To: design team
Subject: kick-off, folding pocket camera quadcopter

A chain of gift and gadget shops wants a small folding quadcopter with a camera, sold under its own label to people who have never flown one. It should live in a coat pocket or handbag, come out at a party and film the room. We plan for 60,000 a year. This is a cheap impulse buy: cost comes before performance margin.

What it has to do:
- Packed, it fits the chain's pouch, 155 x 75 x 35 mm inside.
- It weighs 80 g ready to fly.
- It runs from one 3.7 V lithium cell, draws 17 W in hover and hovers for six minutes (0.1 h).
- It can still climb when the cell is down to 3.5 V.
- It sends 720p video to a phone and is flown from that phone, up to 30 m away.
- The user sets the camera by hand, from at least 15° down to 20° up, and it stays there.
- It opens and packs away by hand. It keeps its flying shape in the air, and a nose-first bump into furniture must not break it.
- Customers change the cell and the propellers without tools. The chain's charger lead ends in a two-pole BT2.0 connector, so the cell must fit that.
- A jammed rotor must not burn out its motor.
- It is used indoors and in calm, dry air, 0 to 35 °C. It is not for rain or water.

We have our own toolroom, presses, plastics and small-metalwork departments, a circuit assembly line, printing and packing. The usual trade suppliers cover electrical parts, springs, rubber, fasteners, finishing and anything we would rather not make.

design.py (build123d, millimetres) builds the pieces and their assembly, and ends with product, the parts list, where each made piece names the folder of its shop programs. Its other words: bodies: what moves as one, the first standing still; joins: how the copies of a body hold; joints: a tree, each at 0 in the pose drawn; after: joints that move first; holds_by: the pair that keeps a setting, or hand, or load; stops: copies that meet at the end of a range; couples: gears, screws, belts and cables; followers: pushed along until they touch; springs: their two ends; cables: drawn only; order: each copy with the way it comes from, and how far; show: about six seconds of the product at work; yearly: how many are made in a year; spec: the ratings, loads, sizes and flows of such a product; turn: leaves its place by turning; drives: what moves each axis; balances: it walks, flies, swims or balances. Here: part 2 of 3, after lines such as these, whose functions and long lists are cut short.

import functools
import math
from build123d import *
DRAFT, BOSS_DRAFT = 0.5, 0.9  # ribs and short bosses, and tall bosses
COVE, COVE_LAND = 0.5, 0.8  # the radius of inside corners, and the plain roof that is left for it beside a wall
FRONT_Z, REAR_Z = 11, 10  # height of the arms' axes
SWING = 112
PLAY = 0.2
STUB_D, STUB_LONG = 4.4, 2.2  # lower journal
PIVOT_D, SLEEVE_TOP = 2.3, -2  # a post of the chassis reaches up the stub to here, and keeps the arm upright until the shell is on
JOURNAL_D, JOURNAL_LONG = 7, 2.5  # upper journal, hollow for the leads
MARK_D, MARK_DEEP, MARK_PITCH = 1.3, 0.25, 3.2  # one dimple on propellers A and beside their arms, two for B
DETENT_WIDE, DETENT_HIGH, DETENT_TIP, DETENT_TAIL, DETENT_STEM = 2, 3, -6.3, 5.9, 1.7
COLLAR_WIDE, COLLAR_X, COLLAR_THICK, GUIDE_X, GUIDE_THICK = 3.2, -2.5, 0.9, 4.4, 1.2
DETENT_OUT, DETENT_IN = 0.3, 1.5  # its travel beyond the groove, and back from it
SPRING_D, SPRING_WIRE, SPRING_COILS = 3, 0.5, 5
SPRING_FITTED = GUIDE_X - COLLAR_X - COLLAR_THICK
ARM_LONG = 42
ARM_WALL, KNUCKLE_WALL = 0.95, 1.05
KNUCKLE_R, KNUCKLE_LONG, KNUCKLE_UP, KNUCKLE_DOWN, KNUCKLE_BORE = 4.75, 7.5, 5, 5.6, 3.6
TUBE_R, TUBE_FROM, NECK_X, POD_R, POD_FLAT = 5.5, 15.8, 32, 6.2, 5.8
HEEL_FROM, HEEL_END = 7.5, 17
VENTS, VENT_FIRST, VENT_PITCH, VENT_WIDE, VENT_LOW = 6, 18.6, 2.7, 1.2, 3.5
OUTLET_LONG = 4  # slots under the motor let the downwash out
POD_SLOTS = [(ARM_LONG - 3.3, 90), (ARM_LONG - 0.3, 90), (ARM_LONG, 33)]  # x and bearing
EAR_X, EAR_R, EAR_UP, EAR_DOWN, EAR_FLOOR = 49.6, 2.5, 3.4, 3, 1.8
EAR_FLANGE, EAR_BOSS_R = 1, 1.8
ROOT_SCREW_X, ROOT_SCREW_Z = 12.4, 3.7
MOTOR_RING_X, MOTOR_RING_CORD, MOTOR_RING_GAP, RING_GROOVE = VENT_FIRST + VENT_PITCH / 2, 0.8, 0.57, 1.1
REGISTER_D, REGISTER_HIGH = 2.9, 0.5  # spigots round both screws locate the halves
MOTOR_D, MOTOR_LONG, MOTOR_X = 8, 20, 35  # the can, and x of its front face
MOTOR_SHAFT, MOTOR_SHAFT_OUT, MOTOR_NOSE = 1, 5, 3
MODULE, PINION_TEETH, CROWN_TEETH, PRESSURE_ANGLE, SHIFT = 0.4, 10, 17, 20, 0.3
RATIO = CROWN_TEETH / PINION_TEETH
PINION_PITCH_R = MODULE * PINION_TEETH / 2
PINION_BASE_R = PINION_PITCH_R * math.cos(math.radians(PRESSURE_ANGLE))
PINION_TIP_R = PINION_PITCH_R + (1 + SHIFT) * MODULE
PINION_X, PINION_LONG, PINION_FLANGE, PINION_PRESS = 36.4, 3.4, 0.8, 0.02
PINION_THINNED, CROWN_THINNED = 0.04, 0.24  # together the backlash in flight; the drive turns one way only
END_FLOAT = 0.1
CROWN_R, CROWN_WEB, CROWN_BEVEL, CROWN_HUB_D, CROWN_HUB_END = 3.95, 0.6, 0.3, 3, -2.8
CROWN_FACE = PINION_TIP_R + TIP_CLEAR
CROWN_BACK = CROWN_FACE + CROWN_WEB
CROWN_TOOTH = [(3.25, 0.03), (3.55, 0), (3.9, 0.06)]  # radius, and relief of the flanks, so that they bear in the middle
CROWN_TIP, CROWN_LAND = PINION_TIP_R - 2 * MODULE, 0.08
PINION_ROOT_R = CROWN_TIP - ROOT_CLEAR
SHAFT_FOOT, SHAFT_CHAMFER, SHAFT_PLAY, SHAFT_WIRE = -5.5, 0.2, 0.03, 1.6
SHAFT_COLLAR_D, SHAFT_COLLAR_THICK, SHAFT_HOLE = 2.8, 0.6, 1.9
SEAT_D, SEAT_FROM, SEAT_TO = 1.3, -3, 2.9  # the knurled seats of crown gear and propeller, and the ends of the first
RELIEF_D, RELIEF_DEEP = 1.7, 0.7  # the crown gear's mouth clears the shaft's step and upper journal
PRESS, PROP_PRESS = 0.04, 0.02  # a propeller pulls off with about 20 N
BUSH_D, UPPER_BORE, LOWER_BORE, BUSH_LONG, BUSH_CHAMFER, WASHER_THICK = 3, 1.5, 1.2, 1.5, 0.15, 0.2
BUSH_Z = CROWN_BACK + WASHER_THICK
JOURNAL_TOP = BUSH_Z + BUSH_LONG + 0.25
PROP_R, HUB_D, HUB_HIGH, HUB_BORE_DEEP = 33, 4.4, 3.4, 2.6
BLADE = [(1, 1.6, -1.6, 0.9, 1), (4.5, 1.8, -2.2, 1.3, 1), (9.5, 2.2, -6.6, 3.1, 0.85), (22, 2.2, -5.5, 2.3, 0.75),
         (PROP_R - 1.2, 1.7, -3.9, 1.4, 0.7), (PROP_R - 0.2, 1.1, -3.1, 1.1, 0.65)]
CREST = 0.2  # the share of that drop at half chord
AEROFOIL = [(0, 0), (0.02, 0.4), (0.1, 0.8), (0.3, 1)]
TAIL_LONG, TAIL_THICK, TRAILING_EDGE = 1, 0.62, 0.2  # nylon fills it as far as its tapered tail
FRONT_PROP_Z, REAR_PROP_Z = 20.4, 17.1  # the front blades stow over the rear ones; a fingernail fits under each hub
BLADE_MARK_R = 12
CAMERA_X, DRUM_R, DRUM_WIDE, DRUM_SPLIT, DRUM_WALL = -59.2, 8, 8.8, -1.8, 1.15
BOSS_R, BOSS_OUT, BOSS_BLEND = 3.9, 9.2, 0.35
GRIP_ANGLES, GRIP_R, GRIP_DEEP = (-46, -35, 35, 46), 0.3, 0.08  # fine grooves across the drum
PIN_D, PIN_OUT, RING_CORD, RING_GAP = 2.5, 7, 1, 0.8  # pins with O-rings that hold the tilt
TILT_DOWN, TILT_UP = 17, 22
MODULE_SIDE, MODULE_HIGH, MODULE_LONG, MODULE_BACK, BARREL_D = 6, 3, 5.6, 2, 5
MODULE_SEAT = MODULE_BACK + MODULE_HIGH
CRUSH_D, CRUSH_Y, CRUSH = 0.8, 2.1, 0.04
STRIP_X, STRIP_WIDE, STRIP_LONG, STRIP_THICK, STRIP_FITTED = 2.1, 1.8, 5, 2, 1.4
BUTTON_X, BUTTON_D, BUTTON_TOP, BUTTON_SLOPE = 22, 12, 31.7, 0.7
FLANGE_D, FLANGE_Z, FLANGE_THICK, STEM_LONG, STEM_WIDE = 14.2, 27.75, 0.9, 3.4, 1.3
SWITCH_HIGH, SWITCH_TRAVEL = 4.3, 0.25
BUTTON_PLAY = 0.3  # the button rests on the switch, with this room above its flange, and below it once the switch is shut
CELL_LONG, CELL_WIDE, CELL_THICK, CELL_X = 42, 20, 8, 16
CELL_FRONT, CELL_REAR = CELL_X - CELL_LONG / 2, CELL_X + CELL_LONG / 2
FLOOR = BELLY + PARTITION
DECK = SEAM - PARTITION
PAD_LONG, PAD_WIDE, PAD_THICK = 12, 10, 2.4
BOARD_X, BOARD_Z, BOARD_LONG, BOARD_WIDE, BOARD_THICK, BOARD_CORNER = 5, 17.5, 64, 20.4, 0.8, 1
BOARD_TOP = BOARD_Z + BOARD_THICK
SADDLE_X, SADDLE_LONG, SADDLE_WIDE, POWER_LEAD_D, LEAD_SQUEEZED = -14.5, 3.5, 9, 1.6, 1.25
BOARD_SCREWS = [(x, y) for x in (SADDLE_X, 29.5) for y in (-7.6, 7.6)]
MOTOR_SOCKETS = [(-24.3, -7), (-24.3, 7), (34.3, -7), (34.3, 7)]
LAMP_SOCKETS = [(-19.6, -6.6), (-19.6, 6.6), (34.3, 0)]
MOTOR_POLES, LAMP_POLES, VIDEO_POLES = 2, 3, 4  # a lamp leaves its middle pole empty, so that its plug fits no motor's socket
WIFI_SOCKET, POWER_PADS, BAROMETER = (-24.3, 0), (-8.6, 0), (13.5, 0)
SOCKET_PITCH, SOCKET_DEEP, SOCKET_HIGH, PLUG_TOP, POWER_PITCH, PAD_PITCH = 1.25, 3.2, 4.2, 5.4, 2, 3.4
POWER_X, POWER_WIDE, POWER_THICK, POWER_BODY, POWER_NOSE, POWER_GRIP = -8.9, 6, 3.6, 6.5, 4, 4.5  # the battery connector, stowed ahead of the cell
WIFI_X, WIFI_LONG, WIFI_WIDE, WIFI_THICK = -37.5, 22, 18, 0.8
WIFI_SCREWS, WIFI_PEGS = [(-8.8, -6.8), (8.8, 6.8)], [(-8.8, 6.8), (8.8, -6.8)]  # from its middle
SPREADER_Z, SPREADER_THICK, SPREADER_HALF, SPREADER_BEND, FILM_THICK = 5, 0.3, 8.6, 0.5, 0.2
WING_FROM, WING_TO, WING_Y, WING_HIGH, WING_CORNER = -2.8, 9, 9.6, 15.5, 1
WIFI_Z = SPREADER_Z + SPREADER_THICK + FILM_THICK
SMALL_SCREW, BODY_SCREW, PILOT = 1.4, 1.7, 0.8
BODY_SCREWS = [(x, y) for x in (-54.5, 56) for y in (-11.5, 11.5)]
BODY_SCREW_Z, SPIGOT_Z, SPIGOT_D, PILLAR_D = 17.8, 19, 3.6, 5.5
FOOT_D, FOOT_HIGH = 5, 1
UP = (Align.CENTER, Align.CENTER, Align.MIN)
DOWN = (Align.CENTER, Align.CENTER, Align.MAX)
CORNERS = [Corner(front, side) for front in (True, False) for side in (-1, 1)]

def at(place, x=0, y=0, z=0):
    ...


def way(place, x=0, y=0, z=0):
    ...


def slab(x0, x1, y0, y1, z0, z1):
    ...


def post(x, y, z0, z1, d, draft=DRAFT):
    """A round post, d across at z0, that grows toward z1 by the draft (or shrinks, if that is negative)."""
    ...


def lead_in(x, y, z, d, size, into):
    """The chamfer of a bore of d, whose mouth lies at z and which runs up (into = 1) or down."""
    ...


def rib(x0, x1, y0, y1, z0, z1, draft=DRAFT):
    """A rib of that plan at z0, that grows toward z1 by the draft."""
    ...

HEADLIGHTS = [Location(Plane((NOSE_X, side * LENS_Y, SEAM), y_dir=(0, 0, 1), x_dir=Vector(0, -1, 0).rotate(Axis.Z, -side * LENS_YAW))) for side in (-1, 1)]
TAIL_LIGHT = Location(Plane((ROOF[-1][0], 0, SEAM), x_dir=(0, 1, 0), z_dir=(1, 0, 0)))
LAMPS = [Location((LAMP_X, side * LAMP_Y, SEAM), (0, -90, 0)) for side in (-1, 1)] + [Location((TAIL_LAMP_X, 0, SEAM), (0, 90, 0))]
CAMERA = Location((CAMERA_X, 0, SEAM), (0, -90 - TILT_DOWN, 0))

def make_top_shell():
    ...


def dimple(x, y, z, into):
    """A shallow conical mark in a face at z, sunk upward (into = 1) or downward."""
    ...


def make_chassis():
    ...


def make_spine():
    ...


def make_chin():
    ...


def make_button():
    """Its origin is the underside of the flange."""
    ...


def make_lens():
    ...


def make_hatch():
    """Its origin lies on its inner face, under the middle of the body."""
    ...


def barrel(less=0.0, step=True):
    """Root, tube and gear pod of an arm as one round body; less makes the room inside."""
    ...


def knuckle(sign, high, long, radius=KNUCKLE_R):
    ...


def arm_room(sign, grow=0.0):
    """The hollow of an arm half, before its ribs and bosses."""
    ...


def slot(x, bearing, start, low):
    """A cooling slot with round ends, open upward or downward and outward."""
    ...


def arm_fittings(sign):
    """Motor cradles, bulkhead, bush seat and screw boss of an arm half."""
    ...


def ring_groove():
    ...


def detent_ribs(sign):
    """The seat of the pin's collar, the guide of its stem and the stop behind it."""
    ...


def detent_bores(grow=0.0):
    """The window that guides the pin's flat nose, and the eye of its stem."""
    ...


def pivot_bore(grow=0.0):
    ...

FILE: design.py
def bush_seat(sign):
    """A seat with a lead-in and a shoulder, and the shaft's hole behind it."""
    r, end = (BUSH_D - PRESS) / 2, BUSH_Z + BUSH_LONG
    with BuildPart() as seat:
        with BuildSketch(Plane.XZ):
            with BuildLine():
                Polyline([(x, sign * z) for x, z in ((0, BUSH_Z), (r + 0.3, BUSH_Z), (r, BUSH_Z + 0.3), (r, end), (SHAFT_HOLE / 2, end), (SHAFT_HOLE / 2, 7), (0, 7))], close=True)
            make_face()
        revolve(axis=Axis.Z)
    return Pos(ARM_LONG, 0, 0) * seat.part


def ear(sign, high):
    with BuildPart() as lug:
        with BuildSketch():
            with Locations((EAR_X - 1, 0)):
                SlotCenterToCenter(2, 2 * EAR_R)
        extrude(amount=sign * high, taper=1)
        fillet(lug.faces().sort_by(Axis.Z)[-1 if sign > 0 else 0].edges(), 0.3)
        if sign > 0:
            add(post(EAR_X, 0, EAR_UP, 0, 2 * EAR_BOSS_R, 1))
            add(rib(EAR_X - 4, EAR_X, -EAR_BOSS_R + 0.3, EAR_BOSS_R - 0.3, EAR_UP, 0, 1))
    return lug.part


def root_screw_well(grow=0.0):
    return post(ROOT_SCREW_X, 0, ROOT_SCREW_Z - grow, 7, 2.9 + 2 * grow, 1)


def ear_screw_well(grow=0.0):
    return post(EAR_X, 0, -EAR_FLOOR + grow, -7, 2.9 + 2 * grow, 1)


@functools.cache
def make_upper_arm():
    with BuildPart() as arm:
        add(barrel())
        add(slab(0, 60, -10, 10, 0, POD_FLAT), mode=Mode.INTERSECT)
        with BuildPart() as root:
            add(knuckle(1, KNUCKLE_UP, KNUCKLE_LONG + 1.5))
            split(bisect_by=Plane((KNUCKLE_LONG, 0, KNUCKLE_UP), z_dir=(1, 0, 0.45)), keep=Keep.BOTTOM)
        add(ear(1, EAR_FLANGE))
        with Locations((0, 0, KNUCKLE_UP)):
            Cylinder(JOURNAL_D / 2, JOURNAL_LONG, align=UP)
        chamfer(arm.faces().sort_by(Axis.Z)[-1].edges(), 0.4)
        add(arm_room(1), mode=Mode.SUBTRACT)
        add(post(0, 0, 0, 9, JOURNAL_D - 2 * ARM_WALL, -DRAFT), mode=Mode.SUBTRACT)
        add(arm_fittings(1))
        add([detent_ribs(1), post(EAR_X, 0, 0, -REGISTER_HIGH, REGISTER_D, -3)])
        add([bush_seat(1), ring_groove(), root_screw_well(), post(ROOT_SCREW_X, 0, 0, 4, SMALL_SCREW + PLAY, -DRAFT), *detent_bores()], mode=Mode.SUBTRACT)
        add(post(ROOT_SCREW_X, 0, 0, REGISTER_HIGH + 0.1, REGISTER_D + PLAY, -3), mode=Mode.SUBTRACT)
        add(post(EAR_X, 0, -REGISTER_HIGH, EAR_UP - 0.65, PILOT * SMALL_SCREW, -0.25), mode=Mode.SUBTRACT)
        for side in (-1, 1):
            add([slot(VENT_FIRST + k * VENT_PITCH, side * 90, 1.1, VENT_LOW) for k in range(VENTS)], mode=Mode.SUBTRACT)
            add([slot(x, side * bearing, 3.2, 2) for x, bearing in POD_SLOTS], mode=Mode.SUBTRACT)
    return arm.part


@functools.cache
def make_lower_arm():
    with BuildPart() as arm:
        add(barrel(step=False))
        add(slab(0, 60, -10, 10, 0, -POD_FLAT), mode=Mode.INTERSECT)
        with BuildPart() as heel:
            add(knuckle(-1, KNUCKLE_DOWN, HEEL_END))
            split(bisect_by=Plane((HEEL_FROM, 0, -KNUCKLE_DOWN), z_dir=(0.42, 0, -1)), keep=Keep.BOTTOM)
        add(ear(-1, EAR_DOWN))
        with Locations((0, 0, -KNUCKLE_DOWN)):
            Cylinder(STUB_D / 2, STUB_LONG, align=DOWN)
        chamfer(arm.faces().sort_by(Axis.Z)[0].edges(), 0.3)
        add(arm_room(-1), mode=Mode.SUBTRACT)
        add(post(0, 0, SLEEVE_TOP, 0.5 - KNUCKLE_DOWN, STUB_D))  # sleeve round the chassis's post
        add(rib(-KNUCKLE_BORE - 0.3, 0, -COLLAR_WIDE / 2, COLLAR_WIDE / 2, SLEEVE_TOP, 0.5 - KNUCKLE_DOWN))
        add([pivot_bore(), lead_in(0, 0, -KNUCKLE_DOWN - STUB_LONG, PIVOT_D + PLAY + 0.1, 0.2, 1)], mode=Mode.SUBTRACT)
        add(arm_fittings(-1))
        add([detent_ribs(-1), post(ROOT_SCREW_X, 0, 0, REGISTER_HIGH, REGISTER_D, -3)])
        add([bush_seat(-1), ring_groove(), ear_screw_well(), post(EAR_X, 0, 0, -2, SMALL_SCREW + PLAY, -DRAFT), *detent_bores()], mode=Mode.SUBTRACT)
        add(post(EAR_X, 0, 0, -REGISTER_HIGH - 0.1, REGISTER_D + 0.1, -3), mode=Mode.SUBTRACT)
        add(post(ROOT_SCREW_X, 0, REGISTER_HIGH, -3.8, PILOT * SMALL_SCREW, -0.25), mode=Mode.SUBTRACT)
        for side in (-1, 1):
            add([slot(x, side * bearing, 3.6, -2.9) for x, bearing in POD_SLOTS], mode=Mode.SUBTRACT)
        with BuildSketch():
            with Locations([(VENT_FIRST + k * VENT_PITCH, 0) for k in range(2, VENTS)]):
                SlotOverall(OUTLET_LONG, VENT_WIDE, rotation=90)
        extrude(amount=-POD_R, mode=Mode.SUBTRACT)
    return arm.part


def make_detent_pin():
    """It lies along the arm, with its origin on the pivot. The flat nose bears along a line."""
    collar_end = COLLAR_X + COLLAR_THICK
    with BuildPart() as pin:
        with BuildSketch():
            with Locations(((DETENT_TIP + collar_end) / 2, 0)):
                SlotOverall(collar_end - DETENT_TIP, DETENT_WIDE)
        extrude(amount=DETENT_HIGH / 2, both=True)
        chamfer(pin.edges().filter_by(GeomType.CIRCLE) + pin.edges().filter_by(Axis.X), 0.35)
        with Locations((collar_end - COLLAR_THICK / 2, 0, 0)):
            Box(COLLAR_THICK, COLLAR_WIDE, DETENT_HIGH)
        with BuildSketch(Plane.YZ.offset(collar_end)):
            Circle(DETENT_STEM / 2)
        extrude(amount=DETENT_TAIL - collar_end)
        chamfer(pin.faces().sort_by(Axis.X)[-1].edges(), 0.2)
    return pin.part


def make_detent_spring():
    with BuildPart() as spring:
        Cylinder(SPRING_D / 2, SPRING_FITTED, align=UP)
        Hole(SPRING_D / 2 - SPRING_WIRE)
    return spring.part


def tooth_angle(r):
    """Half the angle that a pinion's involute tooth takes up at radius r, before it is thinned."""
    involute = lambda radius: math.sqrt(max((radius / PINION_BASE_R) ** 2 - 1, 0)) - math.acos(min(PINION_BASE_R / radius, 1))
    return (math.pi / 2 + 2 * SHIFT * math.tan(math.radians(PRESSURE_ANGLE))) / PINION_TEETH + involute(PINION_PITCH_R) - involute(r)


def make_pinion():
    """The bore centres on the shaft, and the knurl's crests, 1.1 across, carry the torque. The flange takes the gate."""
    base, tip = PINION_BASE_R, PINION_TIP_R
    half = lambda r: tooth_angle(r) - PINION_THINNED / (2 * PINION_PITCH_R)
    flank = lambda r, side: (r * math.cos(half(r)), side * r * math.sin(half(r)))
    with BuildSketch() as tooth:
        with BuildLine():
            for side in (-1, 1):
                ThreePointArc(flank(base, side), flank((2 * base + tip) / 3, side), flank(tip, side))
            Polyline(flank(base, -1), (0, 0), flank(base, 1))
            Line(flank(tip, -1), flank(tip, 1))
        make_face()
    with BuildPart() as pinion:
        with BuildSketch():
            Circle(PINION_ROOT_R)
            with PolarLocations(0, PINION_TEETH, 180):
                add(tooth.sketch)
        extrude(amount=PINION_LONG)
        Cylinder(tip + 0.05, PINION_FLANGE, align=UP)
        Hole((MOTOR_SHAFT - PINION_PRESS) / 2)
        chamfer(pinion.faces().sort_by(Axis.Z)[0].inner_wires()[0].edges(), 0.25)
    return pinion.part


def crown_section(r, relief):
    """At radius r a face gear's tooth is that of a rack which rolls on the pinion at r / RATIO."""
    rolling = r / RATIO
    slope = math.sqrt((rolling / PINION_BASE_R) ** 2 - 1)
    middle = rolling * (math.pi / PINION_TEETH - tooth_angle(rolling)) - CROWN_THINNED / 2 - relief
    tip_z = max(CROWN_TIP, rolling + (CROWN_LAND / 2 - middle) / slope)
    side = [(middle + (min(z, PINION_TIP_R) - rolling) * slope, z) for z in (tip_z, PINION_TIP_R, CROWN_FACE + 0.1)]
    return Wire.make_polygon([(r, y, z) for y, z in side] + [(r, -y, z) for y, z in side[::-1]])


def make_crown_gear():
    """Its origin lies on the motor's axis, and its teeth point down."""
    tooth = Solid.make_loft([crown_section(*row) for row in CROWN_TOOTH])
    with BuildPart() as crown:
        with Locations((0, 0, CROWN_FACE)):
            Cylinder(CROWN_R, CROWN_WEB, align=UP)
        chamfer(crown.edges().group_by(Axis.Z)[-1], CROWN_BEVEL)
        add(post(0, 0, CROWN_HUB_END, CROWN_FACE, CROWN_HUB_D))
        with PolarLocations(0, CROWN_TEETH):
            add(tooth)
        Hole((SEAT_D - PRESS) / 2)
        add(post(0, 0, CROWN_BACK - RELIEF_DEEP, CROWN_BACK, RELIEF_D), mode=Mode.SUBTRACT)
        add(lead_in(0, 0, CROWN_BACK - RELIEF_DEEP, SEAT_D - PRESS, (RELIEF_D - SEAT_D + PRESS) / 2, -1), mode=Mode.SUBTRACT)
    return crown.part


def shaft_long(front):
    return (FRONT_PROP_Z - FRONT_Z if front else REAR_PROP_Z - REAR_Z) + HUB_BORE_DEEP - SHAFT_FOOT


def shaft_outline(front, ground=True):
    """Radius and height from the foot: lower journal, the crown gear's seat, upper journal, collar, and the propeller's seat."""
    c, seat, wire, collar = SHAFT_CHAMFER, SEAT_D / 2, SHAFT_WIRE / 2, SHAFT_COLLAR_D / 2
    lower, upper = ((LOWER_BORE - SHAFT_PLAY) / 2, (UPPER_BORE - SHAFT_PLAY) / 2) if ground else (seat, wire)
    under, top = POD_FLAT + END_FLOAT, SHAFT_FOOT + shaft_long(front)
    over, hub = under + SHAFT_COLLAR_THICK, top - HUB_BORE_DEEP
    outline = [(0, SHAFT_FOOT), (seat - c - 0.05, SHAFT_FOOT), (lower, SHAFT_FOOT + c), (lower, SEAT_FROM - c), (seat, SEAT_FROM), (seat, SEAT_TO),
               (upper, SEAT_TO + c), (upper, JOURNAL_TOP), (wire, JOURNAL_TOP + c), (wire, under), (collar, under), (collar, over), (wire, over),
               (wire, hub - 0.3), (seat, hub), (seat, top - c), (seat - c, top), (0, top)]
    return [(r, z - SHAFT_FOOT) for r, z in outline]


def rotor_shaft(front):
    """Ground journals, and knurled seats. The lower knurl, 1.4 across, passes freely down through the upper bush."""
    with BuildPart() as shaft:
        with BuildSketch(Plane.XZ):
            Polygon(*shaft_outline(front), align=None)
        revolve(axis=Axis.Z)
    return shaft.part


def make_front_shaft():
    return rotor_shaft(True)


def make_rear_shaft():
    return rotor_shaft(False)


def camber(row, hand):
    """The middle line of a blade's section, from the leading to the trailing edge."""
    r, lead, trail, drop, _ = row
    top = HUB_HIGH - 0.6
    return Edge.make_three_point_arc((r, hand * lead, top), (r, hand * (lead + trail) / 2, top - CREST * drop), (r, hand * trail, top - drop))

def aerofoil(row, hand):
    """A blade's section: a round nose, and both faces tapering to a thin trailing edge."""
    line = camber(row, hand)
    tail, left = 1 - TAIL_LONG / line.length, TAIL_THICK / row[-1]
    shares = [*AEROFOIL, ((AEROFOIL[-1][0] + tail) / 2, (2 + left) / 3), (tail, left), (1, TRAILING_EDGE / row[-1])]
    above, below = ([line @ along + (0, 0, side * share * row[-1] / 2) for along, share in shares] for side in (1, -1))
    steps = [math.sqrt(along) for along, _ in shares]
    skin = Edge.make_spline(below[:0:-1] + above, parameters=[-step for step in steps[:0:-1]] + steps)
    return Wire([skin, Edge.make_line(above[-1], below[-1])])


def propeller(hand):
    blade = Solid.make_loft([aerofoil(row, hand) for row in BLADE], ruled=True)
    along, share = AEROFOIL[3]
    inner, outer = (camber(row, hand) @ along + (0, 0, share * row[-1] / 2) for row in BLADE[2:4])
    for k in range(1 if hand > 0 else 2):
        blade -= dimple(*(inner + (outer - inner) * ((BLADE_MARK_R + k * MARK_PITCH - inner.X) / (outer.X - inner.X))), -1)
    with BuildPart() as prop:
        add(post(0, 0, HUB_HIGH, 0, HUB_D, -DRAFT))
        fillet(prop.faces().sort_by(Axis.Z)[-1].edges(), 0.2)
        with PolarLocations(0, 2):
            add(blade)
        Cylinder((SEAT_D - PROP_PRESS) / 2, HUB_BORE_DEEP, align=UP, mode=Mode.SUBTRACT)
        chamfer(prop.faces().sort_by(Axis.Z)[0].inner_wires()[0].edges(), 0.3)
    return prop.part


@functools.cache
def make_propeller_a():
    """Turns anticlockwise from above."""
    return propeller(1)


@functools.cache
def make_propeller_b():
    """Turns clockwise from above."""
    return propeller(-1)


def drum(less=0.0):
    """The camera's drum, with its axis along y and the lens along z; less makes the room inside."""
    half = DRUM_WIDE / 2 - less
    with BuildPart() as body:
        Cylinder(DRUM_R - less, 2 * half + 1, rotation=(90, 0, 0))
        with BuildSketch(Plane.YZ):
            with BuildLine():
                Polyline((half, 0), (half - 0.1, 10), (0.1 - half, 10), (-half, 0), (0.1 - half, -10), (half - 0.1, -10), close=True)
            make_face()
        extrude(amount=10, both=True, mode=Mode.INTERSECT)
    return body.part


@functools.cache
def make_camera_front():
    with BuildPart() as front:
        add(drum())
        split(bisect_by=Plane.XY.offset(DRUM_SPLIT))
        add(post(0, 0, BOSS_OUT, 5, 2 * BOSS_R, 1))
        fillet(front.edges(Select.NEW), BOSS_BLEND)
        fillet(front.faces().sort_by(Axis.Z)[-1].edges(), 0.2)
        Cylinder(PIN_D / 2, 2 * PIN_OUT, rotation=(90, 0, 0))
        chamfer(front.faces().filter_by(Plane.XZ).edges(), 0.3)
        add(drum(DRUM_WALL) & slab(-10, 10, -10, 10, 0, 10), mode=Mode.SUBTRACT)
        add(slab(DRUM_WALL - DRUM_R, DRUM_R - DRUM_WALL, DRUM_WALL - DRUM_WIDE / 2, DRUM_WIDE / 2 - DRUM_WALL, DRUM_SPLIT, 0), mode=Mode.SUBTRACT)
        half, mouth = MODULE_SIDE / 2 + 0.1, MODULE_BACK + 0.4  # the module's seat
        add(rib(-half - 1, half + 1, -DRUM_WIDE / 2, DRUM_WIDE / 2, mouth, DRUM_R) & drum(DRUM_WALL / 2))
        add(rib(-half, half, -half, half, MODULE_SEAT, mouth - 1), mode=Mode.SUBTRACT)
        add(rib(-half, half, -half, half, mouth + 0.25, mouth, 25), mode=Mode.SUBTRACT)
        for x in (-1, 1):
            for y in (-CRUSH_Y, CRUSH_Y):
                crush = post(x * (MODULE_SIDE / 2 + CRUSH_D / 2 - CRUSH), y, MODULE_SEAT + 0.1, mouth + 0.5, CRUSH_D, -DRAFT)
                add(crush.chamfer(0.25, None, crush.edges().group_by(Axis.Z)[0]))
        add(post(0, 0, BOSS_OUT - 1.4, 4, BARREL_D + PLAY), mode=Mode.SUBTRACT)
        add(post(0, 0, BOSS_OUT - 0.4, 10, 2 * BOSS_R - 1.4, 20), mode=Mode.SUBTRACT)
        add(post(0, 0, BOSS_OUT - 2, 10, 1.6, 5), mode=Mode.SUBTRACT)
        for angle in GRIP_ANGLES:
            add(Rot(0, angle, 0) * Solid.make_cylinder(GRIP_R, 10, Plane((0, -5, DRUM_R + GRIP_R - GRIP_DEEP), z_dir=(0, 1, 0))), mode=Mode.SUBTRACT)
    return front.part


def make_camera_back():
    """It closes the drum, and its two ribs squeeze the foam strips behind the module."""
    inner = DRUM_WIDE / 2 - DRUM_WALL - 0.2
    with BuildPart() as back:
        add(drum())
        split(bisect_by=Plane.XY.offset(DRUM_SPLIT), keep=Keep.BOTTOM)
        webs = [rib(x - DRUM_WALL / 2 - 0.05, x + DRUM_WALL / 2 + 0.05, -4, 4, DRUM_SPLIT + 1, -9) for x in (-STRIP_X, STRIP_X)]
        for room in ((drum(DRUM_WALL) & slab(-9, 9, -9, 9, -9, DRUM_SPLIT + 1)) - webs).solids():
            add(room.fillet(COVE, room.edges() - room.edges().group_by(Axis.Z)[-1]), mode=Mode.SUBTRACT)
        for x in (-STRIP_X, STRIP_X):
            add(rib(x - DRUM_WALL / 2, x + DRUM_WALL / 2, -inner, inner, MODULE_BACK - STRIP_FITTED, DRUM_SPLIT))
        for side in (-1, 1):  # lips that locate it in the front
            add(rib(side * (DRUM_R - DRUM_WALL - 1.2), side * (DRUM_R - DRUM_WALL - 0.15), -1.5, 1.5, DRUM_SPLIT + 1, -6) & drum(DRUM_WALL / 2))
        add(slab(-0.6, 0.6, -2.8, 2.8, -9, -5), mode=Mode.SUBTRACT)  # the ribbon's slot
    return back.part


def make_flight_board():
    with BuildPart() as board:
        with BuildSketch():
            RectangleRounded(BOARD_LONG, BOARD_WIDE, BOARD_CORNER)
            with Locations([(x - BOARD_X, y) for x, y in BOARD_SCREWS]):
                Circle((SMALL_SCREW + PLAY) / 2, mode=Mode.SUBTRACT)
        extrude(amount=BOARD_THICK)
    return board.part


def wifi_plan(wide):
    """The outline and the four holes that video board, film and spreader share."""
    with BuildSketch() as plan:
        Rectangle(WIFI_LONG, wide)
        with Locations(WIFI_SCREWS + WIFI_PEGS):
            Circle((SMALL_SCREW + PLAY) / 2, mode=Mode.SUBTRACT)
    return plan.sketch


def make_spreader():
    """A plate under the video board, with two wings that stand in the air of the nose's vents."""
    inner, outer, thick = WING_Y, WING_Y + SPREADER_THICK, SPREADER_THICK
    with BuildPart() as spreader:
        with BuildSketch(Plane.YZ.offset(WING_FROM)) as channel:
            Rectangle(2 * outer, WING_HIGH, align=(Align.CENTER, Align.MIN))
            fillet(channel.vertices().group_by(Axis.Y)[0], SPREADER_BEND + thick)
            with Locations((0, thick)):
                RectangleRounded(2 * inner, 2 * WING_HIGH, SPREADER_BEND, align=(Align.CENTER, Align.MIN), mode=Mode.SUBTRACT)
        extrude(amount=WING_TO - WING_FROM)
        fillet(spreader.edges().filter_by(Axis.Y).group_by(Axis.Z)[-1], WING_CORNER)
        extrude(wifi_plan(2 * SPREADER_HALF), amount=thick)
        with Locations([(x, y, thick) for x, y in WIFI_SCREWS + WIFI_PEGS]):
            Hole((SMALL_SCREW + PLAY) / 2, thick)
    return spreader.part


# Bought parts


def bush(bore):
    with BuildPart() as sleeve:
        Cylinder(BUSH_D / 2, BUSH_LONG, align=UP)
        Hole(bore / 2)
        chamfer(sleeve.edges().filter_by(GeomType.CIRCLE), BUSH_CHAMFER)
    return sleeve.part


def make_thrust_washer():
    with BuildPart() as washer:
        Cylinder(BUSH_D / 2, WASHER_THICK, align=UP)
        Hole(UPPER_BORE / 2 + 0.02)
    return washer.part


def make_motor_can():
    with BuildPart() as can:
        Cylinder(MOTOR_D / 2, MOTOR_LONG, align=DOWN)
        fillet(can.edges().group_by(Axis.Z)[-1], 0.4)
        Cylinder(MOTOR_NOSE / 2, 0.5, align=UP)
        with Locations((0, 0, -MOTOR_LONG)):
            Cylinder(MOTOR_D / 2 - 0.5, 0.8, mode=Mode.SUBTRACT)  # the rear cap lies inside the rim
        with Locations((0, 0, 0.5)):
            Hole(MOTOR_SHAFT / 2 + 0.03, MOTOR_LONG - 1.5)
    return can.part


def make_motor_shaft():
    with BuildPart() as shaft:
        with Locations((0, 0, MOTOR_SHAFT_OUT)):
            Cylinder(MOTOR_SHAFT / 2, MOTOR_SHAFT_OUT + MOTOR_LONG - 3, align=DOWN)
        chamfer(shaft.edges().group_by(Axis.Z)[-1], 0.1)
    return shaft.part


def screw(d, long):
    """A pan-head screw for plastics, with a cross recess."""
    head, high = 1.9 * d, 0.83 * d
    with BuildPart() as part:
        with BuildSketch(Plane.XZ):
            with BuildLine():
                Polyline((0, -long), (0.15, -long), (d / 2, 0.8 * d - long), (d / 2, 0), (head / 2, 0), (head / 2, 0.58 * high), (0.35 * head, high), (0, high), close=True)
            make_face()
        revolve(axis=Axis.Z)
        with BuildSketch(Plane.XY.offset(high)):
            Rectangle(d, 0.25 * d)
            Rectangle(0.25 * d, d)
        extrude(amount=-0.5 * high, mode=Mode.SUBTRACT)
    return part.part


def make_foot():
    with BuildPart() as foot:
        Cone(0.42 * FOOT_D, FOOT_D / 2, FOOT_HIGH, align=DOWN)
    return foot.part


def o_ring(bore, cord):
    with BuildPart() as ring:
        Torus((bore + cord) / 2, cord / 2)
    return ring.part


def make_lamp():
    with BuildPart() as lamp:
        Cylinder(1.5, 5.16, align=UP)
        fillet(lamp.faces().sort_by(Axis.Z)[-1].edges(), 1.35)
        Cylinder(1.9, 1, align=UP)
        Box(0.5, 3, 4, align=DOWN)
    return lamp.part


def make_switch_body():
    leg = [(2.7, 1), (2.7, 1.3), (3.7, 1.3), (3.7, 0.3), (4.5, 0.3), (4.5, 0), (3.4, 0), (3.4, 1)]
    with BuildPart() as body:
        Box(6, 6, 3.1, align=UP)
        Box(5.7, 5.7, 3.5, align=UP)
        with Locations((0, 0, 3.5)):
            Cylinder(1.85, 0.8 + SWITCH_TRAVEL, align=DOWN, mode=Mode.SUBTRACT)
        for y in (-2.25, 2.25):
            with BuildSketch(Plane.XZ.offset(y)):
                with BuildLine():
                    Polyline(*leg, close=True)
                make_face()
                mirror(about=Plane.YZ)
            extrude(amount=0.35, both=True)
    return body.part


def make_switch_plunger():
    with BuildPart() as plunger:
        with Locations((0, 0, SWITCH_HIGH)):
            Cylinder(1.75, 1.6, align=DOWN)
        chamfer(plunger.faces().sort_by(Axis.Z)[-1].edges(), 0.15)
    return plunger.part


def keyed_plan(poles, grow):
    """The plan of a Molex PicoBlade plug, with its key; the row of poles lies along y."""
    with BuildSketch() as plan:
        Rectangle(2.2 + grow, poles * SOCKET_PITCH + 0.8 + grow)
        with Locations((1.2, 0)):
            Rectangle(0.8, 1.2 + grow)
    return plan.sketch


def socket(poles):
    with BuildPart() as housing:
        Box(SOCKET_DEEP, poles * SOCKET_PITCH + 1.75, SOCKET_HIGH, align=UP)
        extrude(Pos(0, 0, 1) * keyed_plan(poles, 0), amount=SOCKET_HIGH, mode=Mode.SUBTRACT)
    return housing.part


def plug(poles):
    with BuildPart() as housing:
        extrude(Pos(0, 0, 1) * keyed_plan(poles, PRESS), amount=PLUG_TOP - 1)
    return housing.part


def power_plan(less=0.0):
    """The plan of a BT2.0 battery connector: two cut corners key it."""
    with BuildSketch() as plan:
        Rectangle(POWER_THICK - less, POWER_WIDE - less)
        chamfer(plan.vertices().group_by(Axis.X)[0], 0.7)
    return plan.sketch


def make_power_socket():
    with BuildPart() as housing:
        extrude(power_plan(), amount=POWER_BODY)
        extrude(power_plan(1.2), amount=POWER_NOSE, mode=Mode.SUBTRACT)
    return housing.part


def make_power_plug():
    with BuildPart() as housing:
        extrude(power_plan(1.2 - PRESS), amount=POWER_NOSE)
        extrude(power_plan(), amount=-POWER_GRIP)
    return housing.part


def make_cell():
    with BuildPart() as cell:
        Box(CELL_LONG, CELL_WIDE, CELL_THICK, align=UP)
        fillet(cell.edges().filter_by(Axis.X), 2)
        fillet(cell.faces().filter_by(Plane.YZ).edges(), 0.6)
    return cell.part


def make_cell_pad():
    with BuildPart() as pad:
        Box(PAD_LONG, PAD_WIDE, PAD_THICK, align=DOWN)
    return pad.part


def make_barometer_foam():
    with BuildPart() as foam:
        Box(4.4, 4.8, 3, align=UP)
        Box(2.8, 3.2, 1.3, align=UP, mode=Mode.SUBTRACT)
    return foam.part


def make_camera_module():
    with BuildPart() as module:
        with Locations((0, 0, MODULE_BACK)):
            Box(MODULE_SIDE, MODULE_SIDE, MODULE_HIGH, align=UP)
            Cylinder(BARREL_D / 2, MODULE_LONG, align=UP)
    return module.part


def make_camera_foam():
    with BuildPart() as strip:
        Box(STRIP_WIDE, STRIP_LONG, STRIP_THICK, align=DOWN)
    return strip.part


def make_wifi_board():
    with BuildPart() as board:
        extrude(wifi_plan(WIFI_WIDE), amount=WIFI_THICK)
        with Locations((-9, 0, 0)):  # ribbon socket
            Box(3.5, 8, 2, align=UP)
        with Locations((-1.5, -2.5, 0)):  # video processor
            Box(8, 8, 1.8, align=UP)
        with Locations((-0.5, 5.5, 0)):  # radio
            Box(5, 5, 1.7, align=UP)
        with Locations((5.1, -4.8, 0)):  # flash memory
            Box(4, 4, 2.3, align=UP)
    return board.part


def make_thermal_film():
    with BuildPart() as film:
        extrude(wifi_plan(WIFI_WIDE), amount=FILM_THICK)
    return film.part


ARM_SCREWS = [Pos(ROOT_SCREW_X, 0, ROOT_SCREW_Z), Pos(EAR_X, 0, -EAR_FLOOR) * Rot(180, 0, 0)]
MOTOR = Pos(MOTOR_X, 0, 0) * Rot(0, 90, 0)
SWITCH = Pos(BUTTON_X, 0, BOARD_TOP)
POWER = Pos(POWER_X, (POWER_GRIP - POWER_BODY) / 2, FLOOR + POWER_WIDE / 2) * Rot(-90, 0, 0)

if __name__ == "__main__":
    lens, lamp, foot, pinion, crown = make_lens(), make_lamp(), make_foot(), make_pinion(), make_crown_gear()
    upper_bush, lower_bush, camera_foam = bush(UPPER_BORE), bush(LOWER_BORE), make_camera_foam()
    can, motor_shaft, front_shaft, rear_shaft = make_motor_can(), make_motor_shaft(), make_front_shaft(), make_rear_shaft()
    short_screw, arm_screw, body_screw = screw(SMALL_SCREW, 4), screw(SMALL_SCREW, 6), screw(BODY_SCREW, 6)
    detent_pin, detent_spring, motor_ring = make_detent_pin(), make_detent_spring(), o_ring(MOTOR_D, MOTOR_RING_CORD)
    small_socket, small_plug, washer = socket(MOTOR_POLES), plug(MOTOR_POLES), make_thrust_washer()
    lamp_socket, lamp_plug = socket(LAMP_POLES), plug(LAMP_POLES)
    front_left, front_right, rear_left, rear_right = CORNERS
    assembly = Compound(children=[
        Location() * make_chassis(),  # Chassis-1
        Location() * make_top_shell(),  # Top shell-1
        Location() * make_spine(),  # Spine-1
        Location() * make_chin(),  # Chin-1
        Pos(0, 0, FLOOR) * make_hatch(),  # Hatch-1
        Pos(BUTTON_X, 0, FLANGE_Z) * make_button(),  # Power button-1
        *[place * lens for place in HEADLIGHTS],  # Headlight lens
        TAIL_LIGHT * lens,  # Tail lens-1
        *[place * lamp for place in LAMPS[:2]],  # White lamp
        LAMPS[2] * lamp,  # Red lamp-1
        CAMERA * make_camera_front(),  # Camera front-1
        CAMERA * make_camera_back(),  # Camera back-1
        CAMERA * make_camera_module(),  # Camera module-1
        *[CAMERA * Pos(x, 0, MODULE_BACK) * camera_foam for x in (-STRIP_X, STRIP_X)],  # Camera foam
        *[CAMERA * Pos(0, side * (DRUM_WIDE + RING_GAP) / 2, 0) * Rot(90, 0, 0) * o_ring(PIN_D, RING_CORD) for side in (-1, 1)],  # Friction ring
        *[c.arm * make_upper_arm() for c in CORNERS],  # Upper arm
        *[c.arm * make_lower_arm() for c in CORNERS],  # Lower arm
        *[c.arm * detent_pin for c in CORNERS],  # Detent pin
        *[c.arm * Pos(GUIDE_X, 0, 0) * Rot(0, -90, 0) * detent_spring for c in CORNERS],  # Detent spring
        *[c.arm * Pos(MOTOR_RING_X, 0, 0) * Rot(0, 90, 0) * motor_ring for c in CORNERS],  # Motor ring
        *[c.arm * MOTOR * can for c in CORNERS],  # Motor can
        *[c.arm * MOTOR * motor_shaft for c in CORNERS],  # Motor shaft
        *[c.arm * Pos(PINION_X, 0, 0) * Rot(0, 90, 0) * pinion for c in CORNERS],  # Pinion
        *[c.rotor * crown for c in CORNERS],  # Crown gear
        *[c.rotor * Pos(0, 0, CROWN_BACK) * washer for c in CORNERS],  # Thrust washer
        *[c.rotor * Pos(0, 0, BUSH_Z) * upper_bush for c in CORNERS],  # Upper bush
        *[c.rotor * Pos(0, 0, -BUSH_Z - BUSH_LONG) * lower_bush for c in CORNERS],  # Lower bush
        *[c.rotor * Pos(0, 0, SHAFT_FOOT) * front_shaft for c in CORNERS[:2]],  # Front shaft
        *[c.rotor * Pos(0, 0, SHAFT_FOOT) * rear_shaft for c in CORNERS[2:]],  # Rear shaft
        front_right.prop * make_propeller_a(),  # Front propeller A-1
        front_left.prop * make_propeller_b(),  # Front propeller B-1
        rear_left.prop * make_propeller_a(),  # Rear propeller A-1
        rear_right.prop * make_propeller_b(),  # Rear propeller B-1
        *[c.arm * ARM_SCREWS[0] * arm_screw for c in CORNERS],  # Root screw
        *[c.arm * ARM_SCREWS[1] * short_screw for c in CORNERS],  # Ear screw
        Pos(BOARD_X, 0, BOARD_Z) * make_flight_board(),  # Flight board-1
        *[Pos(x, y, BOARD_TOP) * short_screw for x, y in BOARD_SCREWS],  # Board screw
        SWITCH * make_switch_body(),  # Switch body-1
        SWITCH * make_switch_plunger(),  # Switch plunger-1
        *[Pos(x, y, BOARD_TOP) * small_socket for x, y in MOTOR_SOCKETS],  # Socket
        *[Pos(x, y, BOARD_TOP) * small_plug for x, y in MOTOR_SOCKETS],  # Plug
        *[Pos(x, y, BOARD_TOP) * lamp_socket for x, y in LAMP_SOCKETS],  # Lamp socket
        *[Pos(x, y, BOARD_TOP) * lamp_plug for x, y in LAMP_SOCKETS],  # Lamp plug
        Pos(*WIFI_SOCKET, BOARD_TOP) * socket(VIDEO_POLES),  # Video socket-1
        Pos(*WIFI_SOCKET, BOARD_TOP) * plug(VIDEO_POLES),  # Video plug-1
        POWER * make_power_socket(),  # Power socket-1
        POWER * make_power_plug(),  # Power plug-1
        Pos(*BAROMETER, BOARD_TOP) * make_barometer_foam(),  # Barometer foam-1
        Pos(WIFI_X, 0, SPREADER_Z) * make_spreader(),  # Heat spreader-1
        Pos(WIFI_X, 0, WIFI_Z - FILM_THICK) * make_thermal_film(),  # Thermal film-1
        Pos(WIFI_X, 0, WIFI_Z) * make_wifi_board(),  # Video board-1
        *[Pos(WIFI_X + x, y, WIFI_Z + WIFI_THICK) * short_screw for x, y in WIFI_SCREWS],  # Video screw
        Pos(CELL_X, 0, FLOOR) * make_cell(),  # Cell-1
        Pos(CELL_X, 0, DECK) * make_cell_pad(),  # Cell pad-1
        *[Pos(x, y, BODY_SCREW_Z) * Rot(180, 0, 0) * body_screw for x, y in BODY_SCREWS],  # Body screw
        *[Pos(c.x, c.y, FOOT_HIGH) * foot for c in CORNERS],  # Foot
    ])

BLACK, TEAL = "#2b2b2d plastic", "#0f93ad plastic"
MOTOR_NAME = "coreless motor 8 x 20, knurled shaft 1, 3.7 V, 45000 rpm, neutral brushes for either direction, red and blue leads"
SWITCH_NAME = "tactile switch 6 x 6 x 4.3, surface mount, 1.6 N"
PROPELLERS = ["Front propeller B-1", "Front propeller A-1", "Rear propeller A-1", "Rear propeller B-1"]
SHAFTS = ["Front shaft-1", "Front shaft-2", "Rear shaft-1", "Rear shaft-2"]
ROTOR_RPM = 19000
NUMBERED = list(enumerate(CORNERS, 1))
Z = (0, 0, 1)
BELOW = (0, 0, -1)


def made(folder, material="ABS", finish=BLACK, **more):
    return {"folder": folder, "material": material, "finish": finish, **more}


def bought(name, material, finish, grams):
    return {"bought": name, "material": material, "finish": finish, "grams": grams}


def copies(name, count):
    return [f"{name}-{k}" for k in range(1, count + 1)]


def opened(corner):
    """The folds that must be open before this arm's rotor turns: the rear arm goes first."""
    return {f"{c.name} fold": SWING for c in CORNERS[::-1] if c.side == corner.side}


def arm_steps(k, c):
    along = way(c.arm, x=1)
    return [
        {"group": f"{c.name} motor", "steps": [{"put": [f"Motor can-{k}", f"Motor shaft-{k}"]}, {"put": [f"Motor ring-{k}"], "from": along, "travel": 18},
                                               {"put": [f"Pinion-{k}"], "from": along, "travel": 8}]},
        {"group": f"{c.name} detent", "steps": [{"put": [f"Detent pin-{k}"]}, {"put": [f"Detent spring-{k}"], "from": along, "travel": 8}]},
        {"group": f"{c.name} lid", "steps": [
            {"put": [f"Upper arm-{k}"]},
            {"put": [f"Upper bush-{k}"], "from": BELOW, "travel": 8},
            {"put": [SHAFTS[k - 1]], "from": Z, "travel": 14},
            {"put": [f"Thrust washer-{k}"], "from": BELOW, "travel": 12},
            {"put": [f"Crown gear-{k}"], "from": BELOW, "travel": 12}]},
        {"group": f"{c.name} arm", "steps": [
            {"put": [f"Lower arm-{k}"]},
            {"put": [f"Lower bush-{k}"], "from": Z, "travel": 8},
            {"put": [f"@{c.name} motor"], "from": Z, "travel": 20},
            {"put": [f"@{c.name} detent"], "from": Z, "travel": 8},
            {"put": [f"@{c.name} lid"], "from": Z, "travel": 16},
            {"put": [f"Root screw-{k}"], "from": Z, "travel": 12},
            {"put": [f"Ear screw-{k}"], "from": BELOW, "travel": 10}]},
    ]


def plug_end(x, y, toward):
    """A lead's way from the channel over the board down into its plug."""
    top = BOARD_TOP + PLUG_TOP
    return [["frame", (x - 3.8 * toward, y, top + 3.8), (toward, 0, 0)], ["frame", (x, y, top), BELOW]]


def motor_lead(k, c, pole):
    """From the motor's cap, past the screw boss and the detent, up through the journal and through two forks to the board.
    Pole 1 is plus in every socket: it takes the red lead for an anticlockwise rotor, and the blue one for a clockwise rotor."""
    arm, (x, y), (tower_fork, bay_fork) = f"{c.name} arm", MOTOR_SOCKETS[k - 1], c.forks
    back, top, lane = way(c.arm, x=-1), c.z + KNUCKLE_UP + JOURNAL_LONG, -pole * c.hand
    over, into = plug_end(x, y + c.side * pole * SOCKET_PITCH / 2, c.inward)
    return {"d": 0.8, "finish": "red plastic" if pole * c.side * c.hand < 0 else "blue plastic", "through": [
        [arm, at(c.arm, MOTOR_X - MOTOR_LONG + 0.4, 2.3 * lane, -0.9), back],
        [arm, at(c.arm, ROOT_SCREW_X - 1.4, 2.4 * lane, -1.3), back],
        [arm, at(c.arm, GUIDE_X, 2.4 * lane, -1.2), back],
        [arm, at(c.arm, 0.3, 2.1 * lane, 2), Z],
        ["frame", (c.x + c.inward * 0.5 * pole, c.y, top - 0.4), Z],
        ["frame", (c.x + c.inward * 0.4 * pole, c.y - c.side * 3.8, top + 3.3), (0, -c.side, 0.1)],
        ["frame", at(tower_fork, y=-c.inward * 0.4 * pole), (0, -c.side, 0)],
        ["frame", at(bay_fork, y=c.side * 0.4 * pole, z=0.2), (c.inward, 0, 0.3 if c.front else 0.85)],
        *([over, into] if c.front else [into])]}


def lamp_lead(k, pole):
    lamp, (x, y) = LAMPS[k], LAMP_SOCKETS[k]
    (x0, y0, z0), inward = at(lamp, 0, 1.2 * pole, -4), 1 if k < 2 else -1
    lane = 0.45 * y + 0.4 * pole
    if k < 2:
        middle = [["frame", (-47, 0.7 * y0, 17), (0.4, -y0 / 50, 1)], ["frame", at(CORNERS[k].forks[1], y=0.4 * pole, z=-0.9), (1, 0, 0.3)], ["frame", (-29, lane, 27.8), (1, 0, 0)]]
    else:
        middle = [["frame", (46, lane, 21), (-1, 0, 1)]]
    return {"d": 0.6, "finish": "red plastic" if pole < 0 else "black plastic", "through": [
        ["frame", (x0, y0, z0), (inward, 0, 0)], *middle, *plug_end(x, y + pole * SOCKET_PITCH, inward)]}


def video_lead(pole):
    y = (pole - 1.5) * SOCKET_PITCH
    return {"d": 0.7, "finish": ["red plastic", "black plastic", "yellow plastic", "white plastic"][pole], "through": [
        ["frame", (WIFI_X + 8, y, WIFI_Z + WIFI_THICK), Z], ["frame", (WIFI_X + 5.6, y, 23.7), Z], *plug_end(WIFI_SOCKET[0], y, 1)]}


# The loops in which the battery's leads lie stowed, plus (-1) and minus (1): places and directions
BOARD_LOOPS = {-1: [((-22.4, -3.7, 15.3), (-0.3, -0.9, -0.4)), ((-22.7, -6.8, 9.3), (0.2, 0.2, -1)), ((-21.1, -1.9, 5.3), (0.2, 1, 0)),
                    ((-20, 5.1, 8.2), (0, 0.8, 0.6)), ((-12, 10.5, 9.1), (0.8, -0.1, -0.7))],
               1: [((-21.2, -6.1, 14.2), (0, -0.9, -0.6)), ((-20.7, -8.6, 8.6), (0.1, 0.1, -1)), ((-20.2, -2.8, 3.3), (0, 1, -0.1)),
                   ((-19.6, 5.3, 5.9), (0.1, 0.6, 0.8)), ((-12.5, 10.5, 7.3), (0.8, 0, -0.6))]}
CELL_LOOPS = {-1: [((-12.2, -10.5, 9.1), (-0.8, -0.1, 0.6)), ((-19.4, -5.6, 10.1), (-0.2, 1, -0.2)), ((-13.6, 0.5, 10), (0.9, -0.1, 0.1))],
              1: [((-12.5, -10.5, 7.3), (-0.8, 0, 0.6)), ((-18.5, -5, 8.6), (-0.1, 1, -0.2)), ((-13.7, 1.1, 8.3), (1, 0.2, 0.1))]}


def power_lead(pole, points):
    return {"d": POWER_LEAD_D, "finish": "red silicone" if pole < 0 else "black silicone", "through": [["frame", *point] for point in points]}


def board_lead(pole):
    """22 AWG silicone wire, from its hole in the board forward through the saddle, down into the pocket and in a loop to the socket.
    The 50 mm beyond the saddle let the socket come 30 mm out of the belly."""
    clamped = [((x, -pole * PAD_PITCH / 2, BOARD_Z - LEAD_SQUEEZED / 2), (-1, 0, 0)) for x in (POWER_PADS[0], SADDLE_X - SADDLE_LONG / 2)]
    return power_lead(pole, [*clamped, *BOARD_LOOPS[pole], (at(POWER, y=pole * POWER_PITCH / 2, z=POWER_BODY), (0, -1, 0))])


def cell_lead(pole):
    """The cell's own 22 AWG lead, from the plug in a loop round the front of the pocket and over the connector."""
    cell = (CELL_FRONT, pole * POWER_PITCH / 2, FLOOR + POWER_WIDE + 0.9)
    return power_lead(pole, [(at(POWER, y=pole * POWER_PITCH / 2, z=-POWER_GRIP), (0, -1, 0)), *CELL_LOOPS[pole], (cell, (1, 0, 0))])


product = {
    "name": "Compact underwater video drone",
    "yearly": 60000,
    "balances": True,
    "pieces": {
        "Chassis": made("chassis"),
        "Top shell": made("top_shell"),
        "Spine": made("spine", finish=TEAL),
        "Chin": made("chin", finish=TEAL),
        "Hatch": made("hatch"),
        "Power button": made("button", finish="#d9d9de plastic"),
        "Headlight lens": made("lens", "PC", "#eaf3ff plastic"),
        "Tail lens": made("lens", "PC", "#c4161c plastic"),
        "Camera front": made("camera_front"),
        "Camera back": made("camera_back"),
        "Upper arm": made("upper_arm"),
        "Lower arm": made("lower_arm"),
        "Detent pin": made("detent_pin", "acetal (POM)"),
        "Detent spring": made("detent_spring", "stainless steel 304", "stainless steel"),
        "Pinion": made("pinion", "acetal (POM)", "white plastic"),
        "Crown gear": made("crown_gear", "PA6", "#e4e2b4 plastic"),
        "Front shaft": made("front_shaft", "stainless steel 304", "stainless steel"),
        "Rear shaft": made("rear_shaft", "stainless steel 304", "stainless steel"),
        "Front propeller A": made("propeller_a", "PA6", TEAL),
        "Front propeller B": made("propeller_b", "PA6", TEAL),
        "Rear propeller A": made("propeller_a", "PA6"),
        "Rear propeller B": made("propeller_b", "PA6"),
        "Flight board": made("flight_board", "FR4", "green"),
        "Heat spreader": made("spreader", "aluminium 1050-H14", "black anodised aluminium"),
        "Motor can": bought(MOTOR_NAME, "steel, nickel plated", "nickel", 4.66),
        "Motor shaft": bought(MOTOR_NAME, "stainless steel", "steel", 0.18),
        "Upper bush": bought("sintered bronze bush 1.5 x 3 x 1.5, length within 0.02, oil-soaked", "sintered bronze SINT-A50, oil-soaked", "bronze", 0.05),
        "Lower bush": bought("sintered bronze bush 1.2 x 3 x 1.5, oil-soaked", "sintered bronze SINT-A50, oil-soaked", "bronze", 0.06),
        "Thrust washer": bought("shim washer 1.5 x 3 x 0.2, hardened and polished", "spring steel", "steel", 0.008),
        "Switch body": bought(SWITCH_NAME, "pa6", "black plastic", 0.25),
        "Switch plunger": bought(SWITCH_NAME, "pom", "grey plastic", 0.025),
        "Socket": bought("board socket Molex PicoBlade 53047, 2 poles, 1.25 pitch, 2.5 A on 26 AWG", "pa66", "white plastic", 0.05),
        "Plug": bought("cable plug Molex PicoBlade 51021, 2 poles, 1.25 pitch, 2.5 A on 26 AWG", "pbt", "white plastic", 0.03),
        "Lamp socket": bought("board socket Molex PicoBlade 53047, 3 poles, 1.25 pitch, 1 A", "pa66", "white plastic", 0.07),
        "Lamp plug": bought("cable plug Molex PicoBlade 51021, 3 poles, 1.25 pitch, 1 A", "pbt", "white plastic", 0.04),
        "Video socket": bought("board socket Molex PicoBlade 53047, 4 poles, 1.25 pitch, 1 A", "pa66", "white plastic", 0.09),
        "Video plug": bought("cable plug Molex PicoBlade 51021, 4 poles, 1.25 pitch, 1 A", "pbt", "white plastic", 0.06),
        "Power socket": bought("cable socket BT2.0, 2 poles, 9 A (15 A in bursts), on a 60 mm lead", "pa66", "white plastic", 0.25),
        "Power plug": bought("cable plug BT2.0, 2 poles, 9 A (15 A in bursts)", "pa66", "white plastic", 0.25),
        "Cell": bought("lithium polymer pouch cell 802040, 3.7 V, 500 mAh, 25 C, with protection board and thermistor", "foil pouch, lithium polymer", "silver foil", 13.5),
        "Cell pad": bought("self-adhesive foam pad 12 x 10 x 2.4", "foam", "black foam", 0.04),
        "Barometer foam": bought("self-adhesive open-cell foam cap 5 x 4.5 x 3", "foam", "grey foam", 0.01),
        "Camera module": bought("720p camera module 6 x 6 with lens and ribbon", "glass and plastic", "black plastic", 0.4),
        "Camera foam": bought("self-adhesive foam strip 5 x 1.8 x 2", "foam", "black foam", 0.005),
        "Video board": bought("2.4 GHz Wi-Fi video module, 3.7 V 0.9 W, with serial port, wire antenna and four fixing holes", "circuit board", "#17427a plastic", 2),
        "Thermal film": bought("insulating thermal pad 22 x 18 x 0.2, on glass cloth, punched", "silicone on glass cloth", "grey silicone", 0.15),
        "Motor ring": {"bought": "ORING 8x0.8", "material": "silicone, 50 Shore A"},
        "Friction ring": {"bought": "ORING 2.5x1"},
        "White lamp": {"bought": "LED 3", "finish": "white plastic"},
        "Red lamp": {"bought": "LED 3", "finish": "red plastic"},
        "Root screw": {"bought": "TAPPING 1.4x6", "finish": "blackened steel"},
        "Ear screw": {"bought": "TAPPING 1.4x4", "finish": "blackened steel"},
        "Board screw": {"bought": "TAPPING 1.4x4"},
        "Video screw": {"bought": "TAPPING 1.4x4"},
        "Body screw": {"bought": "TAPPING 1.7x6"},
        "Foot": {"bought": "FOOT 5x1"},
    },
    "bodies": {
        "frame": ["Chassis-1"],
        "camera": ["Camera front-1", "Camera back-1", "Camera module-1", *copies("Camera foam", 2), *copies("Friction ring", 2)],
        "button": ["Power button-1"],
        "plunger": ["Switch plunger-1"],
        **{f"{c.name} arm": [f"Upper arm-{k}", f"Lower arm-{k}", f"Motor can-{k}", f"Motor ring-{k}", f"Lower bush-{k}", f"Upper bush-{k}",
                             f"Detent spring-{k}", f"Root screw-{k}", f"Ear screw-{k}"] for k, c in NUMBERED},
        **{f"{c.name} pin": [f"Detent pin-{k}"] for k, c in NUMBERED},
        **{f"{c.name} propeller": [SHAFTS[k - 1], f"Crown gear-{k}", f"Thrust washer-{k}", PROPELLERS[k - 1]] for k, c in NUMBERED},
        **{f"{c.name} pinion": [f"Motor shaft-{k}", f"Pinion-{k}"] for k, c in NUMBERED},
    },
    "joins": [
        ["Spine-1", "Top shell-1", "glue"],
        ["Hatch-1", "Chassis-1", "snap"],
        ["Camera back-1", "Camera front-1", "glue"],
        ["Barometer foam-1", "Flight board-1", "glue"],
        *[[name, "Chassis-1", "glue"] for name in ("Chin-1", "Tail lens-1", "Red lamp-1", *copies("Headlight lens", 2), *copies("White lamp", 2))],
        # Foam and feet are self-adhesive, and peel off for a repair
        *[[name, "Chassis-1", "glue"] for name in ("Cell pad-1", *copies("Foot", 4))],
        *[[name, "Camera module-1", "glue"] for name in copies("Camera foam", 2)],
        *[[name, "Flight board-1", "solder"] for name in ("Switch body-1", "Video socket-1", *copies("Socket", 4), *copies("Lamp socket", 3))],
        # The plugs hold by their contacts and friction locks, and pull out by hand
        ["Video plug-1", "Video socket-1", "press"],
        ["Power plug-1", "Power socket-1", "press"],
        ["Power socket-1", "Hatch-1", "rests"],
        *[[f"Plug-{k}", f"Socket-{k}", "press"] for k, c in NUMBERED],
        *[[f"Lamp plug-{k}", f"Lamp socket-{k}", "press"] for k in range(1, 4)],
        *[join for k, c in NUMBERED for join in (
            [f"Pinion-{k}", f"Motor shaft-{k}", "press"], [f"Crown gear-{k}", SHAFTS[k - 1], "press"], [PROPELLERS[k - 1], SHAFTS[k - 1], "press"],
            [f"Lower bush-{k}", f"Lower arm-{k}", "press"], [f"Upper bush-{k}", f"Upper arm-{k}", "press"])],
    ],

    "joints": [
        *[{"name": f"{c.name} fold", "type": "hinge", "on": "frame", "moves": f"{c.name} arm", "at": at(c.arm), "axis": (0, 0, c.hand), "range": [0, SWING],
           "holds_by": [f"Detent pin-{k}", "Chassis-1"], "after": {name: angle for name, angle in opened(c).items() if c.front and "rear" in name}} for k, c in NUMBERED],
        *[{"name": f"{c.name} rotor", "type": "hinge", "on": f"{c.name} arm", "moves": f"{c.name} propeller", "at": at(c.rotor), "axis": (0, 0, c.hand), "after": opened(c)} for c in CORNERS],
        *[{"name": f"{c.name} motor", "type": "hinge", "on": f"{c.name} arm", "moves": f"{c.name} pinion", "at": at(c.arm, MOTOR_X), "axis": way(c.arm, x=c.hand)} for c in CORNERS],
        *[{"name": f"{c.name} detent", "type": "slide", "on": f"{c.name} arm", "moves": f"{c.name} pin", "at": at(c.arm), "axis": way(c.arm, x=1),
           "range": [-DETENT_OUT, DETENT_IN]} for c in CORNERS],
        {"name": "camera tilt", "type": "hinge", "on": "frame", "moves": "camera", "at": at(CAMERA), "axis": (0, 1, 0), "range": [0, TILT_DOWN + TILT_UP], "holds_by": ["Friction ring-1", "Chassis-1"]},
        # A finger presses the button, and the switch's own dome lifts it again
        {"name": "power button", "type": "slide", "on": "frame", "moves": "button", "at": (BUTTON_X, 0, FLANGE_Z), "axis": BELOW, "range": [-BUTTON_PLAY, SWITCH_TRAVEL], "holds_by": "hand"},
        {"name": "switch", "type": "slide", "on": "frame", "moves": "plunger", "at": at(SWITCH, z=SWITCH_HIGH), "axis": BELOW, "range": [0, SWITCH_TRAVEL]},
    ],
    "stops": [
        *[{"joint": f"{c.name} fold", "at": angle, "between": [f"Lower arm-{k}", "Chassis-1"]} for k, c in NUMBERED for angle in (0, SWING)],
        *[{"joint": f"{c.name} detent", "at": end, "between": [f"Detent pin-{k}", f"Lower arm-{k}"]} for k, c in NUMBERED for end in (-DETENT_OUT, DETENT_IN)],
        {"joint": "camera tilt", "at": 0, "between": ["Camera front-1", "Chin-1"]},
        {"joint": "camera tilt", "at": TILT_DOWN + TILT_UP, "between": ["Camera front-1", "Spine-1"]},
        {"joint": "power button", "at": -BUTTON_PLAY, "between": ["Power button-1", "Spine-1"]},
        # The shut switch ends the stroke; under a hard press the board gives until the flange lands in its well
        {"joint": "power button", "at": SWITCH_TRAVEL, "between": ["Power button-1", "Switch plunger-1"]},
    ],
    "couples": [{"follows": f"{c.name} motor", "drive": f"{c.name} rotor", "ratio": RATIO, "between": [f"Pinion-{k}", f"Crown gear-{k}"]} for k, c in NUMBERED],
    "springs": [{"copy": f"Detent spring-{k}", "from": [f"{c.name} arm", at(c.arm, GUIDE_X)], "to": [f"{c.name} pin", at(c.arm, GUIDE_X - SPRING_FITTED)]} for k, c in NUMBERED],
    "followers": [
        {"joint": "switch", "between": ["Switch plunger-1", "Power button-1"], "toward": -1},
        *[{"joint": f"{c.name} detent", "between": [f"Detent pin-{k}", "Chassis-1"], "toward": -1} for k, c in NUMBERED],
    ],
    # A motor gives 0.77 mN m an ampere over its 0.12 A idle: 1.8 A steady and 2.3 A at peak, through 17:10 at 85 %; its loop has 0.52 ohm.
    # A rotor lifts 22 g net of the arm's drag at 14,700 rpm and takes 1.38 mN m for it (figure of merit 0.52), an estimate.
    # 92 g, with leads and chips, hover at 15,000 rpm on 1.4 A a motor. With 0.05 ohm in cell, protection board and leads, the four lift
    # 147 g on a full cell (19,000 rpm, 2.2 A), 121 g at 3.7 V and 111 g at 3.5 V, where the controller lands.
    "drives": [{"joint": f"{c.name} rotor", "by": [f"Motor can-{k}", f"Motor shaft-{k}"], "rated": 0.00187, "peak": 0.0024, "speed": 6 * ROTOR_RPM} for k, c in NUMBERED],
    # Rails: VBAT, 3.7 V from the cell through the BT2.0 plug and the leads on J1, 4.8 A in hover and 9.5 A at peak, on 22 AWG leads;
    #   the cell's protection board opens on a short. 3.0 V, 21 mA from regulator U4, for the controller U1, the inertial sensor U2
    #   and the barometer U3 (I2C, on the board). AMP_SUPPLY, 3.0 V and 1 mA through Q8, for the current amplifiers U5 to U8:
    #   it is switched with the video board, so that the drone, switched off, does not drain its cell.
    # Motors: low-side switches Q1 to Q4 with 2 A flyback diodes, sockets J2 to J5, two 26 AWG leads each, 2.3 A at peak.
    #   All four have plus on pole 1 and the switch on pole 2; the leads of the two clockwise rotors are crimped crosswise.
    # Stall: each switch has a 10 milliohm shunt, whose amplifier (U5 to U8) gives 0.5 V an ampere to an analogue input of U1,
    #   read while the switch is on. U1 cuts all four when one motor
    #   draws over 0.4 + 2.6 x duty amperes for 0.2 s, and starts again only after the throttle was shut. A turning rotor stays 0.4 A under
    #   that line; a blocked rotor or a folded arm crosses it from 27 % duty on, and below that takes 1.1 A (0.6 W) at most.
    #   U1 also sums each current's square over 20 s, and holds the duty down to keep it within the motor's 1.8 A.
    # Lamps: Q5, three-pole sockets J6 to J8, 15 mA each. Video board: switched VBAT (Q6, Q7), ground and two serial lines on J9, 0.25 A;
    #   U1 switches it off after three minutes on the ground.
    # Camera: ribbon to the video board. Power button: SW1 on the controller's wake-up pin.
    # Stop: the phone's command sets the four gates low, and pull-downs keep them low in reset. There are no brakes or encoders.
    "cables": [
        *[motor_lead(k, c, pole) for k, c in NUMBERED for pole in (-1, 1)],
        *[lamp_lead(k, pole) for k in range(3) for pole in (-1, 1)],
        *[video_lead(pole) for pole in range(4)],
        *[lead(pole) for lead in (board_lead, cell_lead) for pole in (-1, 1)],
        {"d": 0.3, "finish": "#c8781e plastic", "through": [  # camera ribbon, with a loop for the tilt
            ["camera", at(CAMERA, z=MODULE_BACK), way(CAMERA, z=-1)], ["camera", at(CAMERA, z=-DRUM_R), way(CAMERA, z=-1)],
            ["frame", (-45, 0, 14), BELOW], ["frame", (-50.5, 0, 8.6), BELOW], ["frame", (WIFI_X - 10.7, 0, WIFI_Z + 1.4), (1, 0, 0)]]},
        {"d": 1, "finish": "grey plastic", "through": [  # antenna, with a free end
            ["frame", (WIFI_X - 6.5, 6, WIFI_Z + WIFI_THICK), Z], ["frame", (WIFI_X - 7, 6, 19), Z], ["frame", (WIFI_X - 8, -6, 24), (0, -1, 0)]]},
    ],
